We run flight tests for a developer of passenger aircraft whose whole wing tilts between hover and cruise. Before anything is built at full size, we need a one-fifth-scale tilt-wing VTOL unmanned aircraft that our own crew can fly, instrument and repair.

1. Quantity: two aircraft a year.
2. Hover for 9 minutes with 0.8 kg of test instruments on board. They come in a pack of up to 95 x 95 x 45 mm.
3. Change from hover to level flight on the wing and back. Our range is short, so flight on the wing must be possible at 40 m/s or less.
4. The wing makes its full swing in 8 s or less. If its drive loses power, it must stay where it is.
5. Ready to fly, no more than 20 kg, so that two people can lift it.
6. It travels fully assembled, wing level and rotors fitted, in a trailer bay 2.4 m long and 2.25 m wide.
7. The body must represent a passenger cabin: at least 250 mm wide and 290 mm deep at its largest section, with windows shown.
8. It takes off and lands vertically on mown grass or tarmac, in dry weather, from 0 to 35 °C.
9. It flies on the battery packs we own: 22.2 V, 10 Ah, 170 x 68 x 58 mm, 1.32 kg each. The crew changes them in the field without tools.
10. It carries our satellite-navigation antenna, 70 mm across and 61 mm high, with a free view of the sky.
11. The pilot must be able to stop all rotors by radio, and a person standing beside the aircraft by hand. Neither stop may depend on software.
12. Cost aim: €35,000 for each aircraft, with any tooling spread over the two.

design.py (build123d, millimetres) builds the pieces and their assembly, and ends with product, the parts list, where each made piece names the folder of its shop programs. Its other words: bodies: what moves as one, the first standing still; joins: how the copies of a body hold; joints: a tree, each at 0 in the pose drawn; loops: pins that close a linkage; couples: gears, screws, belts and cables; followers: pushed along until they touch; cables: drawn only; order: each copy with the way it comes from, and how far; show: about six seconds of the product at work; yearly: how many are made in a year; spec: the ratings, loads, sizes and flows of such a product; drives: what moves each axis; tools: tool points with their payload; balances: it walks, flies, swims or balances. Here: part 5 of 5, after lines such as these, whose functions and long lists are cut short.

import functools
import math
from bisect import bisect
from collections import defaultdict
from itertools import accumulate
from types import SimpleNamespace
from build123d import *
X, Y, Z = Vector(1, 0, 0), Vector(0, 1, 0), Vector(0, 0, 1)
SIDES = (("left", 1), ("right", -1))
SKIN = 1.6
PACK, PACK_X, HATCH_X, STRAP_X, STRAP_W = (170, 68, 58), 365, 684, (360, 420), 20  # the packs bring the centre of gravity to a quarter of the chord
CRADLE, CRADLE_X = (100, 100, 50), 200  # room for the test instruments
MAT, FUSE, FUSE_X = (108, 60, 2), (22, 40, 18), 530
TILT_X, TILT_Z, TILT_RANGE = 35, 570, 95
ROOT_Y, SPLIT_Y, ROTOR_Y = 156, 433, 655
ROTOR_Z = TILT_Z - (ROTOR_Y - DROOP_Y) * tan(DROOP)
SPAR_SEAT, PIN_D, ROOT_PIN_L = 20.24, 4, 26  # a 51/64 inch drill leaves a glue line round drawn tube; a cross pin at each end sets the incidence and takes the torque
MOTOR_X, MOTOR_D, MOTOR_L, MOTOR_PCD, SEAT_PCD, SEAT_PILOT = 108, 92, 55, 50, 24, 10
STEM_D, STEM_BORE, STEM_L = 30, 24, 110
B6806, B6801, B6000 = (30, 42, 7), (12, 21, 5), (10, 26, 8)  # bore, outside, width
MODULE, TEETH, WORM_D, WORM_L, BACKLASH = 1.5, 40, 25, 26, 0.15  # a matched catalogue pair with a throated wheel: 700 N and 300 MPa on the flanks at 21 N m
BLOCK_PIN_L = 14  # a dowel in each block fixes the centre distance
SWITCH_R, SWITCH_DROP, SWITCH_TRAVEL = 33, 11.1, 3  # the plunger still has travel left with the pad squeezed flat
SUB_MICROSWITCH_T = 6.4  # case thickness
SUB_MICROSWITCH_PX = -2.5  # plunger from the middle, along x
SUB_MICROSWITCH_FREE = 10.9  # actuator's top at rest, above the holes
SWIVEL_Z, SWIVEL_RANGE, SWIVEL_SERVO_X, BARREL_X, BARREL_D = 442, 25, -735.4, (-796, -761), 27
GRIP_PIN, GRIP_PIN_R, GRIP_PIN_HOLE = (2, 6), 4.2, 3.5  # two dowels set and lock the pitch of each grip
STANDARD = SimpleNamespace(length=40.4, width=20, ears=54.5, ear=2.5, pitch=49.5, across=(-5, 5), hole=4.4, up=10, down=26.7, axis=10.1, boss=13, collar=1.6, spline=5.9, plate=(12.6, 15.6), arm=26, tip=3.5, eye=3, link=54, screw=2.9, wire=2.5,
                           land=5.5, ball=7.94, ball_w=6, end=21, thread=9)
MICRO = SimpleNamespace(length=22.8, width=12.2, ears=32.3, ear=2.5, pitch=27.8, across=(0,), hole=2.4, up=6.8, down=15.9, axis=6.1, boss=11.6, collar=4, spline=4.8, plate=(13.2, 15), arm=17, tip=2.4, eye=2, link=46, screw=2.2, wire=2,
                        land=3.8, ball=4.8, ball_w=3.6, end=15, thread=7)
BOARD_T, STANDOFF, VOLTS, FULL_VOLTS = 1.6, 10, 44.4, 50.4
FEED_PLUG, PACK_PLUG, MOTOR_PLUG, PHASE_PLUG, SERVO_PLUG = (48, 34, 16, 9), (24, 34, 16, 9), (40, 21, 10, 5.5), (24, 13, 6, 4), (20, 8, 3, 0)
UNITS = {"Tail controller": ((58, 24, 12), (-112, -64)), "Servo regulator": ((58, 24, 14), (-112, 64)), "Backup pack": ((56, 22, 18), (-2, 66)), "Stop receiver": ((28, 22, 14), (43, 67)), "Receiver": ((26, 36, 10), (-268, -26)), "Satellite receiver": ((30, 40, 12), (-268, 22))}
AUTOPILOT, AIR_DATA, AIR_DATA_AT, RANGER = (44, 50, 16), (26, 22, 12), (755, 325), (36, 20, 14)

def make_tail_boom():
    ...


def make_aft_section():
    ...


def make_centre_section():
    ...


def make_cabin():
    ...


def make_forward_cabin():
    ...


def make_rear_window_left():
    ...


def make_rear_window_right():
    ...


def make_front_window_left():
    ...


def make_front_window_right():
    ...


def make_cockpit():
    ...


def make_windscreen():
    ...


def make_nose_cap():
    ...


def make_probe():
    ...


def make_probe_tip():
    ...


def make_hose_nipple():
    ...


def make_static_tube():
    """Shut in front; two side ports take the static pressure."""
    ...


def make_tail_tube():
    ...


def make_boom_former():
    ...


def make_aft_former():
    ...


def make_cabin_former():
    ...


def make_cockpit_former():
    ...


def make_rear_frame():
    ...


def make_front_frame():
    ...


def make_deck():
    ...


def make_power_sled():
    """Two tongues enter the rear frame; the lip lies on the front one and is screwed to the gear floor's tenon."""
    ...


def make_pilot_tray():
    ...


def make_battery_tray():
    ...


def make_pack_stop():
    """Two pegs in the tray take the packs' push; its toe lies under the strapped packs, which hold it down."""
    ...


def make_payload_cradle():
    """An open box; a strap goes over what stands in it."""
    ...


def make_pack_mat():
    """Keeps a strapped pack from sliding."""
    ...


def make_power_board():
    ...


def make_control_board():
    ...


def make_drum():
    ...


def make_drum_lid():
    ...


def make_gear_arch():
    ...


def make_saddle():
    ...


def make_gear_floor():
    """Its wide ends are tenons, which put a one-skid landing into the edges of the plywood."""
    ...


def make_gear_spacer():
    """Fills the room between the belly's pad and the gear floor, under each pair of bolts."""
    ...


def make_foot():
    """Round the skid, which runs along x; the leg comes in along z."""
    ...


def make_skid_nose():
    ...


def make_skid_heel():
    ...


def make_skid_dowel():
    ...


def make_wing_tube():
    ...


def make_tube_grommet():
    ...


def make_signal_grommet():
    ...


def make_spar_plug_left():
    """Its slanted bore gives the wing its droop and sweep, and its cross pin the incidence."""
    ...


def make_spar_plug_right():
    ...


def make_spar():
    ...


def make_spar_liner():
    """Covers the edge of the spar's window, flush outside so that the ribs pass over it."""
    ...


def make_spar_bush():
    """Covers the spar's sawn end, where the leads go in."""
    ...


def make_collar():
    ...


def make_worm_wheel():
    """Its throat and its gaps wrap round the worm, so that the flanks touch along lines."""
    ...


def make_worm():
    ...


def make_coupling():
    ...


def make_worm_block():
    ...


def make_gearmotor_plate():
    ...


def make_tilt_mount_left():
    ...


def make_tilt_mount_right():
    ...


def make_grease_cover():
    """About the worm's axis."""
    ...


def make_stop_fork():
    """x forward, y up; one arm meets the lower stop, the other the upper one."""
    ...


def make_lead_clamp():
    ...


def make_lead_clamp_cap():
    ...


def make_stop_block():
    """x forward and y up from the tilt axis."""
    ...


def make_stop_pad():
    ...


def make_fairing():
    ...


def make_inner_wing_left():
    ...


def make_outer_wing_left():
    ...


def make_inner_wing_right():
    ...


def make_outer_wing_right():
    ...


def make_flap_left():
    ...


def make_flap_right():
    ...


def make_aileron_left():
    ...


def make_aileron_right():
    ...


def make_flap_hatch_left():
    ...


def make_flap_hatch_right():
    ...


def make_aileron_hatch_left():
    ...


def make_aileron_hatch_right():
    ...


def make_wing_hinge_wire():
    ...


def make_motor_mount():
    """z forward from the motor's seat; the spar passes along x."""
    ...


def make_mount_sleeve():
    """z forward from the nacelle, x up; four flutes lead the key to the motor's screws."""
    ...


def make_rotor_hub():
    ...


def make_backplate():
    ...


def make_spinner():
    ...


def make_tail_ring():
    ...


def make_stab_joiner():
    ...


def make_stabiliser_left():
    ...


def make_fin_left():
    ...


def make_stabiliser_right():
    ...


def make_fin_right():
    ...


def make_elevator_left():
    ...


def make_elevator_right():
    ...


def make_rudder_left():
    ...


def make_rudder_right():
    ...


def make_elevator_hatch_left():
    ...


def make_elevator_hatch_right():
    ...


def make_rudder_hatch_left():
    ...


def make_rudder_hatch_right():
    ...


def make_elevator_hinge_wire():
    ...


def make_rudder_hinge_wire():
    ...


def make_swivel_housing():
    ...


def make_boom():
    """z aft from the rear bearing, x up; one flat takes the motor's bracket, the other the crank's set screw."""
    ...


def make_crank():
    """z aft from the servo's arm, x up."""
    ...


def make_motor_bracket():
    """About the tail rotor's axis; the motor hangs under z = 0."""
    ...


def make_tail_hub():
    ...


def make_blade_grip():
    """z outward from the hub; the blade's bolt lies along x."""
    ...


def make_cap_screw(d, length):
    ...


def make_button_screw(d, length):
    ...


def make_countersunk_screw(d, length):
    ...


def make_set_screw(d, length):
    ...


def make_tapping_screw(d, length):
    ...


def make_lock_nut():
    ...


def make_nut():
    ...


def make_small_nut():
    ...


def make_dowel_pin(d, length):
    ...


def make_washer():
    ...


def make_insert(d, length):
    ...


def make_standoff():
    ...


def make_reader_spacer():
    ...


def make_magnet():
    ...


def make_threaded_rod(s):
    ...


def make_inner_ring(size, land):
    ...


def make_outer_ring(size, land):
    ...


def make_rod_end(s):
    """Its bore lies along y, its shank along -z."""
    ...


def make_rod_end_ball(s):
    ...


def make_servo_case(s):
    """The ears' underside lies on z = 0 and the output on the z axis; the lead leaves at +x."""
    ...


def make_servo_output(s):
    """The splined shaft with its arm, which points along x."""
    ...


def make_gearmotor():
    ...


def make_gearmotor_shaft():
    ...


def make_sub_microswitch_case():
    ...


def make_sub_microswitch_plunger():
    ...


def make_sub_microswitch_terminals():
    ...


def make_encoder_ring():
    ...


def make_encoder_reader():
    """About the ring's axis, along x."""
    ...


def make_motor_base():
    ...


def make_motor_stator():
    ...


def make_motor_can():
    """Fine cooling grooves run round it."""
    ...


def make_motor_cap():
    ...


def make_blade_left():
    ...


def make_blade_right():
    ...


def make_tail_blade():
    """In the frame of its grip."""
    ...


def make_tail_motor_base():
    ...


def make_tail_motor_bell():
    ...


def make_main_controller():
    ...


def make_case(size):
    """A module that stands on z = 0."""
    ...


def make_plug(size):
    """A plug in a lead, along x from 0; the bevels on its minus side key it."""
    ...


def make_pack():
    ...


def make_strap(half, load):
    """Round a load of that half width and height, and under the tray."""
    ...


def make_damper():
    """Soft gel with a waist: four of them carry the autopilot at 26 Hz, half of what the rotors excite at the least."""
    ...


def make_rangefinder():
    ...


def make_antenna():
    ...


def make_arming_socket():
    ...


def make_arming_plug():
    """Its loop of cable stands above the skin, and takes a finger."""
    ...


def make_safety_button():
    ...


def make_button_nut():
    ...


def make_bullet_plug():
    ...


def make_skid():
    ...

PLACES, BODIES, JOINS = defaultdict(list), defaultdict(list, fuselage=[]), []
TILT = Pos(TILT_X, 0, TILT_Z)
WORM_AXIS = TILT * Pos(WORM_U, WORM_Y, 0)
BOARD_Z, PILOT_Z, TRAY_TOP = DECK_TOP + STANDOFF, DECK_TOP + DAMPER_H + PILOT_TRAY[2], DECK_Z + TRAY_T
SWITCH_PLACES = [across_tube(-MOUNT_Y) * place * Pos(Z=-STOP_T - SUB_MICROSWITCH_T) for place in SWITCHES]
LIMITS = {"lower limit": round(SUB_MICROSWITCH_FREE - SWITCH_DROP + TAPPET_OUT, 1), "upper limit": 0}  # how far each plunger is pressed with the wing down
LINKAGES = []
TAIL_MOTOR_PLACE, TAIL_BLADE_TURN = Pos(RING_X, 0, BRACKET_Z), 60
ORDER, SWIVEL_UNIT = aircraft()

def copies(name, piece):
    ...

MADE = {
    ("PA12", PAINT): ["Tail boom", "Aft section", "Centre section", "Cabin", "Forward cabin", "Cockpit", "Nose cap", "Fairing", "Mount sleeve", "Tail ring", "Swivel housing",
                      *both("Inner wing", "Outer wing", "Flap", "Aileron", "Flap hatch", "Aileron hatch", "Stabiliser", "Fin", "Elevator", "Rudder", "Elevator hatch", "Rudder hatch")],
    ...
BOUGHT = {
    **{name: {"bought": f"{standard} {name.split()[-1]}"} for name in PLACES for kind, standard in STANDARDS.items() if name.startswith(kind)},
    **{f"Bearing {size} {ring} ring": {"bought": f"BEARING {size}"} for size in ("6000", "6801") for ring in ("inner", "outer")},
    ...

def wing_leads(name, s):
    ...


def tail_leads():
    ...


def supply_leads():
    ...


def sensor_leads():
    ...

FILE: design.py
# 36 to 50.4 V, 54 A in hover at 15 kg, 72 A at 18.2 kg, and at most 140 A for seconds: two packs in series through the 100 A fuse, the arming plug and the feed plug, in 8 AWG to the power board and its shunt.
#   From there over a 60 A fuse and 10 AWG to each main controller (three phases to its motor), and over blade fuses to the tail controller, the servo regulator and the control board.
#   Each main controller is set to limit its phases to 80 A and its input to 60 A, so that full throttle in hover opens no fuse and the full voltage is left for cruise.
#   The tail controller reverses, so that the tail rotor's symmetric blades also press the tail down in transition.
# Stop: the three controllers return through a switch of four FETs on the power board, and the tilt bridge is enabled from the same line. It is live only while both stop buttons
#   and the stop receiver's relay are closed; no program takes part. The relay stays open until the pilot closes it, so the aircraft is armed dead and started from a distance.
# 12 V, 3 A: converter on the control board, for the bridge of the tilt gearmotor; each limit switch opens the bridge's input for its own direction, which brakes the motor. The worm holds the wing.
# 6.8 V, 15 A: servo regulator, to the control board's rail and from there over a resettable fuse each to the nine servos.
# 5 V, 2 A: converter on the control board, for the tilt encoder, for the stop receiver (over the run and kill leads) and for the autopilot, which feeds receiver, satellite receiver, air data unit and rangefinder.
# 6.6 V, 20 A: while the autopilot is armed, the backup pack stands behind the servo rail and, through a regulator of its own, behind the 5 V.
# The autopilot's twelve pulse outputs reach servos and controllers through the control board.
CABLES = [*supply_leads(), *(cable for name, s in SIDES for cable in wing_leads(name, s)), *tail_leads(), *sensor_leads()]

if __name__ == "__main__":
    assembly = Compound(children=[
        *copies("Tail boom", make_tail_boom()),  # Tail boom
        *copies("Aft section", make_aft_section()),  # Aft section
        *copies("Centre section", make_centre_section()),  # Centre section
        *copies("Cabin", make_cabin()),  # Cabin
        *copies("Forward cabin", make_forward_cabin()),  # Forward cabin
        *copies("Cockpit", make_cockpit()),  # Cockpit
        *copies("Nose cap", make_nose_cap()),  # Nose cap
        *copies("Fairing", make_fairing()),  # Fairing
        *copies("Mount sleeve", make_mount_sleeve()),  # Mount sleeve
        *copies("Tail ring", make_tail_ring()),  # Tail ring
        *copies("Swivel housing", make_swivel_housing()),  # Swivel housing
        *copies("Inner wing left", make_inner_wing_left()),  # Inner wing left
        *copies("Inner wing right", make_inner_wing_right()),  # Inner wing right
        *copies("Outer wing left", make_outer_wing_left()),  # Outer wing left
        *copies("Outer wing right", make_outer_wing_right()),  # Outer wing right
        *copies("Flap left", make_flap_left()),  # Flap left
        *copies("Flap right", make_flap_right()),  # Flap right
        *copies("Aileron left", make_aileron_left()),  # Aileron left
        *copies("Aileron right", make_aileron_right()),  # Aileron right
        *copies("Flap hatch left", make_flap_hatch_left()),  # Flap hatch left
        *copies("Flap hatch right", make_flap_hatch_right()),  # Flap hatch right
        *copies("Aileron hatch left", make_aileron_hatch_left()),  # Aileron hatch left
        *copies("Aileron hatch right", make_aileron_hatch_right()),  # Aileron hatch right
        *copies("Stabiliser left", make_stabiliser_left()),  # Stabiliser left
        *copies("Stabiliser right", make_stabiliser_right()),  # Stabiliser right
        *copies("Fin left", make_fin_left()),  # Fin left
        *copies("Fin right", make_fin_right()),  # Fin right
        *copies("Elevator left", make_elevator_left()),  # Elevator left
        *copies("Elevator right", make_elevator_right()),  # Elevator right
        *copies("Rudder left", make_rudder_left()),  # Rudder left
        *copies("Rudder right", make_rudder_right()),  # Rudder right
        *copies("Elevator hatch left", make_elevator_hatch_left()),  # Elevator hatch left
        *copies("Elevator hatch right", make_elevator_hatch_right()),  # Elevator hatch right
        *copies("Rudder hatch left", make_rudder_hatch_left()),  # Rudder hatch left
        *copies("Rudder hatch right", make_rudder_hatch_right()),  # Rudder hatch right
        *copies("Spinner", make_spinner()),  # Spinner
        *copies("Saddle", make_saddle()),  # Saddle
        *copies("Foot", make_foot()),  # Foot
        *copies("Windscreen", make_windscreen()),  # Windscreen
        *copies("Rear window left", make_rear_window_left()),  # Rear window left
        *copies("Rear window right", make_rear_window_right()),  # Rear window right
        *copies("Front window left", make_front_window_left()),  # Front window left
        *copies("Front window right", make_front_window_right()),  # Front window right
        *copies("Drum", make_drum()),  # Drum
        *copies("Drum lid", make_drum_lid()),  # Drum lid
        *copies("Tube grommet", make_tube_grommet()),  # Tube grommet
        *copies("Signal grommet", make_signal_grommet()),  # Signal grommet
        *copies("Spar liner", make_spar_liner()),  # Spar liner
        *copies("Spar bush", make_spar_bush()),  # Spar bush
        *copies("Grease cover", make_grease_cover()),  # Grease cover
        *copies("Lead clamp", make_lead_clamp()),  # Lead clamp
        *copies("Lead clamp cap", make_lead_clamp_cap()),  # Lead clamp cap
        *copies("Power sled", make_power_sled()),  # Power sled
        *copies("Pack stop", make_pack_stop()),  # Pack stop
        *copies("Payload cradle", make_payload_cradle()),  # Payload cradle
        *copies("Gear spacer", make_gear_spacer()),  # Gear spacer
        *copies("Boom former", make_boom_former()),  # Boom former
        *copies("Aft former", make_aft_former()),  # Aft former
        *copies("Cabin former", make_cabin_former()),  # Cabin former
        *copies("Cockpit former", make_cockpit_former()),  # Cockpit former
        *copies("Rear frame", make_rear_frame()),  # Rear frame
        *copies("Front frame", make_front_frame()),  # Front frame
        *copies("Deck", make_deck()),  # Deck
        *copies("Battery tray", make_battery_tray()),  # Battery tray
        *copies("Pilot tray", make_pilot_tray()),  # Pilot tray
        *copies("Stop pad", make_stop_pad()),  # Stop pad
        *copies("Pack mat", make_pack_mat()),  # Pack mat
        *copies("Power board", make_power_board()),  # Power board
        *copies("Control board", make_control_board()),  # Control board
        *copies("Gear arch", make_gear_arch()),  # Gear arch
        *copies("Probe", make_probe()),  # Probe
        *copies("Wing tube", make_wing_tube()),  # Wing tube
        *copies("Spar", make_spar()),  # Spar
        *copies("Static tube", make_static_tube()),  # Static tube
        *copies("Skid nose", make_skid_nose()),  # Skid nose
        *copies("Skid heel", make_skid_heel()),  # Skid heel
        *copies("Tail tube", make_tail_tube()),  # Tail tube
        *copies("Gear floor", make_gear_floor()),  # Gear floor
        *copies("Skid dowel", make_skid_dowel()),  # Skid dowel
        *copies("Spar plug left", make_spar_plug_left()),  # Spar plug left
        *copies("Spar plug right", make_spar_plug_right()),  # Spar plug right
        *copies("Collar", make_collar()),  # Collar
        *copies("Coupling", make_coupling()),  # Coupling
        *copies("Worm block", make_worm_block()),  # Worm block
        *copies("Gearmotor plate", make_gearmotor_plate()),  # Gearmotor plate
        *copies("Tilt mount left", make_tilt_mount_left()),  # Tilt mount left
        *copies("Tilt mount right", make_tilt_mount_right()),  # Tilt mount right
        *copies("Stop fork", make_stop_fork()),  # Stop fork
        *copies("Stop block", make_stop_block()),  # Stop block
        *copies("Motor mount", make_motor_mount()),  # Motor mount
        *copies("Rotor hub", make_rotor_hub()),  # Rotor hub
        *copies("Backplate", make_backplate()),  # Backplate
        *copies("Stab joiner", make_stab_joiner()),  # Stab joiner
        *copies("Boom", make_boom()),  # Boom
        *copies("Crank", make_crank()),  # Crank
        *copies("Motor bracket", make_motor_bracket()),  # Motor bracket
        *copies("Tail hub", make_tail_hub()),  # Tail hub
        *copies("Blade grip", make_blade_grip()),  # Blade grip
        *copies("Probe tip", make_probe_tip()),  # Probe tip
        *copies("Hose nipple", make_hose_nipple()),  # Hose nipple
        *copies("Worm wheel", make_worm_wheel()),  # Worm wheel
        *copies("Worm", make_worm()),  # Worm
        *copies("Wing hinge wire", make_wing_hinge_wire()),  # Wing hinge wire
        *copies("Elevator hinge wire", make_elevator_hinge_wire()),  # Elevator hinge wire
        *copies("Rudder hinge wire", make_rudder_hinge_wire()),  # Rudder hinge wire
        *copies("Bearing 6806 outer ring", make_outer_ring(B6806, 34.2)),  # Bearing 6806 outer ring
        *copies("Bearing 6806 inner ring", make_inner_ring(B6806, 34.2)),  # Bearing 6806 inner ring
        *copies("Standoff", make_standoff()),  # Standoff
        *copies("Reader spacer", make_reader_spacer()),  # Reader spacer
        *copies("Damper", make_damper()),  # Damper
        *copies("Rod end", make_rod_end(STANDARD)),  # Rod end
        *copies("Rod end ball", make_rod_end_ball(STANDARD)),  # Rod end ball
        *copies("Micro rod end", make_rod_end(MICRO)),  # Micro rod end
        *copies("Micro rod end ball", make_rod_end_ball(MICRO)),  # Micro rod end ball
        *copies("Servo case", make_servo_case(STANDARD)),  # Servo case
        *copies("Servo output", make_servo_output(STANDARD)),  # Servo output
        *copies("Micro servo case", make_servo_case(MICRO)),  # Micro servo case
        *copies("Micro servo output", make_servo_output(MICRO)),  # Micro servo output
        *copies("Gearmotor", make_gearmotor()),  # Gearmotor
        *copies("Gearmotor shaft", make_gearmotor_shaft()),  # Gearmotor shaft
        *copies("Sub microswitch case", make_sub_microswitch_case()),  # Sub microswitch case
        *copies("Sub microswitch plunger", make_sub_microswitch_plunger()),  # Sub microswitch plunger
        *copies("Sub microswitch terminals", make_sub_microswitch_terminals()),  # Sub microswitch terminals
        *copies("Encoder ring", make_encoder_ring()),  # Encoder ring
        *copies("Encoder reader", make_encoder_reader()),  # Encoder reader
        *copies("Motor base", make_motor_base()),  # Motor base
        *copies("Motor stator", make_motor_stator()),  # Motor stator
        *copies("Motor can red", make_motor_can()),  # Motor can red
        *copies("Motor can green", make_motor_can()),  # Motor can green
        *copies("Motor cap", make_motor_cap()),  # Motor cap
        *copies("Blade left", make_blade_left()),  # Blade left
        *copies("Blade right", make_blade_right()),  # Blade right
        *copies("Tail blade", make_tail_blade()),  # Tail blade
        *copies("Tail motor base", make_tail_motor_base()),  # Tail motor base
        *copies("Tail motor bell", make_tail_motor_bell()),  # Tail motor bell
        *copies("Main controller", make_main_controller()),  # Main controller
        *copies("Tail controller", make_case(UNITS["Tail controller"][0])),  # Tail controller
        *copies("Servo regulator", make_case(UNITS["Servo regulator"][0])),  # Servo regulator
        *copies("Backup pack", make_case(UNITS["Backup pack"][0])),  # Backup pack
        *copies("Receiver", make_case(UNITS["Receiver"][0])),  # Receiver
        *copies("Stop receiver", make_case(UNITS["Stop receiver"][0])),  # Stop receiver
        *copies("Satellite receiver", make_case(UNITS["Satellite receiver"][0])),  # Satellite receiver
        *copies("Antenna", make_antenna()),  # Antenna
        *copies("Autopilot", make_case(AUTOPILOT)),  # Autopilot
        *copies("Air data unit", make_case(AIR_DATA)),  # Air data unit
        *copies("Rangefinder", make_rangefinder()),  # Rangefinder
        *copies("Pack", make_pack()),  # Pack
        *copies("Strap", make_strap(PACK[1], MAT[2] + PACK[2])),  # Strap
        *copies("Payload strap", make_strap(CRADLE[1] / 2 + SKIN, CRADLE[2])),  # Payload strap
        *copies("Main fuse", make_case(FUSE)),  # Main fuse
        *copies("Arming socket", make_arming_socket()),  # Arming socket
        *copies("Arming plug", make_arming_plug()),  # Arming plug
        *copies("Safety button", make_safety_button()),  # Safety button
        *copies("Button nut", make_button_nut()),  # Button nut
        *copies("Bullet plug", make_bullet_plug()),  # Bullet plug
        *copies("Feed plug", make_plug(FEED_PLUG)),  # Feed plug
        *copies("Pack plug", make_plug(PACK_PLUG)),  # Pack plug
        *copies("Motor plug", make_plug(MOTOR_PLUG)),  # Motor plug
        *copies("Phase plug", make_plug(PHASE_PLUG)),  # Phase plug
        *copies("Servo plug", make_plug(SERVO_PLUG)),  # Servo plug
        *copies("Skid", make_skid()),  # Skid
        *copies("Bearing 6000 inner ring", make_inner_ring(B6000, 15.1)),  # Bearing 6000 inner ring
        *copies("Bearing 6000 outer ring", make_outer_ring(B6000, 15.1)),  # Bearing 6000 outer ring
        *copies("Bearing 6801 inner ring", make_inner_ring(B6801, 14.9)),  # Bearing 6801 inner ring
        *copies("Bearing 6801 outer ring", make_outer_ring(B6801, 14.9)),  # Bearing 6801 outer ring
        *copies("Button screw M3x5", make_button_screw(3, 5)),  # Button screw M3x5
        *copies("Button screw M3x6", make_button_screw(3, 6)),  # Button screw M3x6
        *copies("Button screw M3x8", make_button_screw(3, 8)),  # Button screw M3x8
        *copies("Button screw M4x12", make_button_screw(4, 12)),  # Button screw M4x12
        *copies("Button screw M4x6", make_button_screw(4, 6)),  # Button screw M4x6
        *copies("Cap screw M2x10", make_cap_screw(2, 10)),  # Cap screw M2x10
        *copies("Cap screw M2x12", make_cap_screw(2, 12)),  # Cap screw M2x12
        *copies("Cap screw M3x10", make_cap_screw(3, 10)),  # Cap screw M3x10
        *copies("Cap screw M3x12", make_cap_screw(3, 12)),  # Cap screw M3x12
        *copies("Cap screw M3x16", make_cap_screw(3, 16)),  # Cap screw M3x16
        *copies("Cap screw M3x20", make_cap_screw(3, 20)),  # Cap screw M3x20
        *copies("Cap screw M3x8", make_cap_screw(3, 8)),  # Cap screw M3x8
        *copies("Cap screw M4x12", make_cap_screw(4, 12)),  # Cap screw M4x12
        *copies("Cap screw M4x14", make_cap_screw(4, 14)),  # Cap screw M4x14
        *copies("Cap screw M4x16", make_cap_screw(4, 16)),  # Cap screw M4x16
        *copies("Cap screw M4x18", make_cap_screw(4, 18)),  # Cap screw M4x18
        *copies("Cap screw M5x50", make_cap_screw(5, 50)),  # Cap screw M5x50
        *copies("Countersunk screw M3x8", make_countersunk_screw(3, 8)),  # Countersunk screw M3x8
        *copies("Countersunk screw M4x12", make_countersunk_screw(4, 12)),  # Countersunk screw M4x12
        *copies("Dowel pin 2x6", make_dowel_pin(*GRIP_PIN)),  # Dowel pin 2x6

        *copies("Dowel pin 4x14", make_dowel_pin(PIN_D, BLOCK_PIN_L)),  # Dowel pin 4x14
        *copies("Dowel pin 4x26", make_dowel_pin(PIN_D, ROOT_PIN_L)),  # Dowel pin 4x26
        *copies("Dowel pin 4x30", make_dowel_pin(PIN_D, STEM_D)),  # Dowel pin 4x30
        *copies("Insert M3x4", make_insert(3, 4)),  # Insert M3x4
        *copies("Insert M4x6", make_insert(4, 6)),  # Insert M4x6
        *copies("Lock nut", make_lock_nut()),  # Lock nut
        *copies("Magnet", make_magnet()),  # Magnet
        *copies("Nut", make_nut()),  # Nut
        *copies("Small nut", make_small_nut()),  # Small nut
        *copies("Set screw M3x10", make_set_screw(3, 10)),  # Set screw M3x10
        *copies("Set screw M3x5", make_set_screw(3, 5)),  # Set screw M3x5
        *copies("Set screw M4x5", make_set_screw(4, 5)),  # Set screw M4x5
        *copies("Set screw M4x6", make_set_screw(4, 6)),  # Set screw M4x6
        *copies("Set screw M4x8", make_set_screw(4, 8)),  # Set screw M4x8
        *copies("Set screw M5x8", make_set_screw(5, 8)),  # Set screw M5x8
        *copies("Tapping screw 2.2x6.5", make_tapping_screw(2.2, 6.5)),  # Tapping screw 2.2x6.5
        *copies("Tapping screw 2.2x9.5", make_tapping_screw(2.2, 9.5)),  # Tapping screw 2.2x9.5
        *copies("Tapping screw 2.9x13", make_tapping_screw(2.9, 13)),  # Tapping screw 2.9x13
        *copies("Tapping screw 2.9x9.5", make_tapping_screw(2.9, 9.5)),  # Tapping screw 2.9x9.5
        *copies("Threaded rod", make_threaded_rod(STANDARD)),  # Threaded rod
        *copies("Micro threaded rod", make_threaded_rod(MICRO)),  # Micro threaded rod
        *copies("Washer", make_washer()),  # Washer
    ])

ROTOR_SPEED, TAIL_SPEED = 5400 * 6, 11000 * 6  # degrees a second


def hinge(name, on, at, axis, travel=None, moves=None):
    return {"name": name, "type": "hinge", "on": on, "moves": moves or name, "at": list(at), "axis": list(axis), **({"range": travel} if travel else {})}


def surfaces(flap, aileron, elevator, rudder):
    return {"left flap": flap, "right flap": flap, "left aileron": aileron, "right aileron": -aileron, "left elevator": elevator, "right elevator": elevator, "left rudder": rudder, "right rudder": -rudder}


def flight(turns, seconds, tilt, swivel, *angles):
    spin = {"left rotor": 360 * turns, "right rotor": 360 * turns, "tail rotor": 720 * turns}
    return {"move": {"tilt": tilt, "tail swivel": swivel, **spin, **surfaces(*angles)}, "seconds": seconds, "steady": True}


product = {
    "name": "Tilt-wing VTOL demonstrator, one-fifth scale",
    "yearly": 2,
    "pieces": {**{name: {"folder": name.lower().replace(" ", "_"), "material": material, "finish": finish} for (material, finish), names in MADE.items() for name in names}, **BOUGHT},
    "bodies": dict(BODIES),
    "joins": JOINS,
    "joints": [
        hinge("tilt", "fuselage", TILT.position, -Y, [0, TILT_RANGE], "wing"),
        hinge("tilt worm", "fuselage", WORM_AXIS.position, Z),
        *(hinge(f"{name} rotor", "wing", (MOTOR_X, s * ROTOR_Y, ROTOR_Z), X * s) for name, s in SIDES),
        hinge("tail swivel", "fuselage", (BARREL_X[0], 0, SWIVEL_Z), X, [-SWIVEL_RANGE, SWIVEL_RANGE], "tail boom"),
        hinge("tail rotor", "tail boom", TAIL_MOTOR_PLACE.position, Z),
        *(joint for k in LINKAGES for joint in (hinge(k.name, k.on, k.hinge, k.axis, [-k.travel, k.travel]), hinge(k.arm, k.on, k.output, k.axis), hinge(k.link, k.arm, k.pin, k.axis))),
        *({"name": name, "type": "slide", "on": "fuselage", "moves": name, "at": list((place * Pos(SUB_MICROSWITCH_PX, SUB_MICROSWITCH_FREE, SUB_MICROSWITCH_T / 2)).position),
           "axis": list(-Plane(place).y_dir), "range": [-pressed, round(SWITCH_TRAVEL - pressed, 1)]} for (name, pressed), place in zip(LIMITS.items(), SWITCH_PLACES)),
    ],
    "followers": [{"joint": name, "between": [f"Sub microswitch plunger-{k}", f"Set screw M3x10-{k}"], "toward": -1} for k, name in enumerate(LIMITS, 1)],
    "loops": [{"between": [k.link, k.name], "at": k.horn, "axis": k.axis} for k in LINKAGES],
    "couples": [{"follows": "tilt worm", "drive": "tilt", "ratio": -TEETH, "between": ["Worm-1", "Worm wheel-1"]}],
    "drives": [
        {"joint": "tilt", "by": ["Gearmotor-1", "Gearmotor shaft-1"], "rated": 18, "peak": 21, "speed": 16},  # 1.5 N m x 40 x 0.3, with a friction of 0.13; the bridge stops at 3.5 A
        *({"joint": f"{name} rotor", "by": [f"Motor stator-{k}", f"Motor cap-{k}"], "rated": 4.4, "peak": 5.5, "speed": ROTOR_SPEED} for k, (name, _) in enumerate(SIDES, 1)),
        {"joint": "tail swivel", "by": SWIVEL_UNIT, "rated": 0.65, "peak": 2, "speed": 375},
        {"joint": "tail rotor", "by": ["Tail motor base-1", "Tail motor bell-1"], "rated": 0.3, "peak": 0.45, "speed": TAIL_SPEED},
        *({"joint": k.name, "by": k.unit, **({"rated": 0.65, "peak": 2, "speed": 375} if k.servo is STANDARD else {"rated": 0.06, "peak": 0.18, "speed": 600})} for k in LINKAGES),
    ],
    "tools": [{"on": "Payload cradle-1", "at": [CRADLE_X, 0, TRAY_TOP + SKIN], "payload_kg": 0.8}],
    "balances": True,
    "cables": CABLES,
    "order": ORDER,
    "show": [flight(1, 1.8, 90, 0, 0, 0, 0, 0), flight(2, 0.8, TILT_RANGE, 20, 0, 22, 0, 0), flight(3, 0.8, 90, -20, 0, -22, 0, 0), flight(5, 1.6, 35, 0, 22, 0, 18, 18), flight(6, 0.8, 0, 0, 0, 0, -18, -18), flight(7, 0.6, 0, 0, 0, 0, 0, 0)],
    "spec": {"grams": 15000, "volts": VOLTS, "watts": 2400, "run_hours": 0.15,
             "loads": [{"joint": "tilt", "newton_metres": 21}, *({"on": f"Motor mount-{k}", "newtons": 130, "way": [1, 0, 0]} for k in (1, 2))]},
}
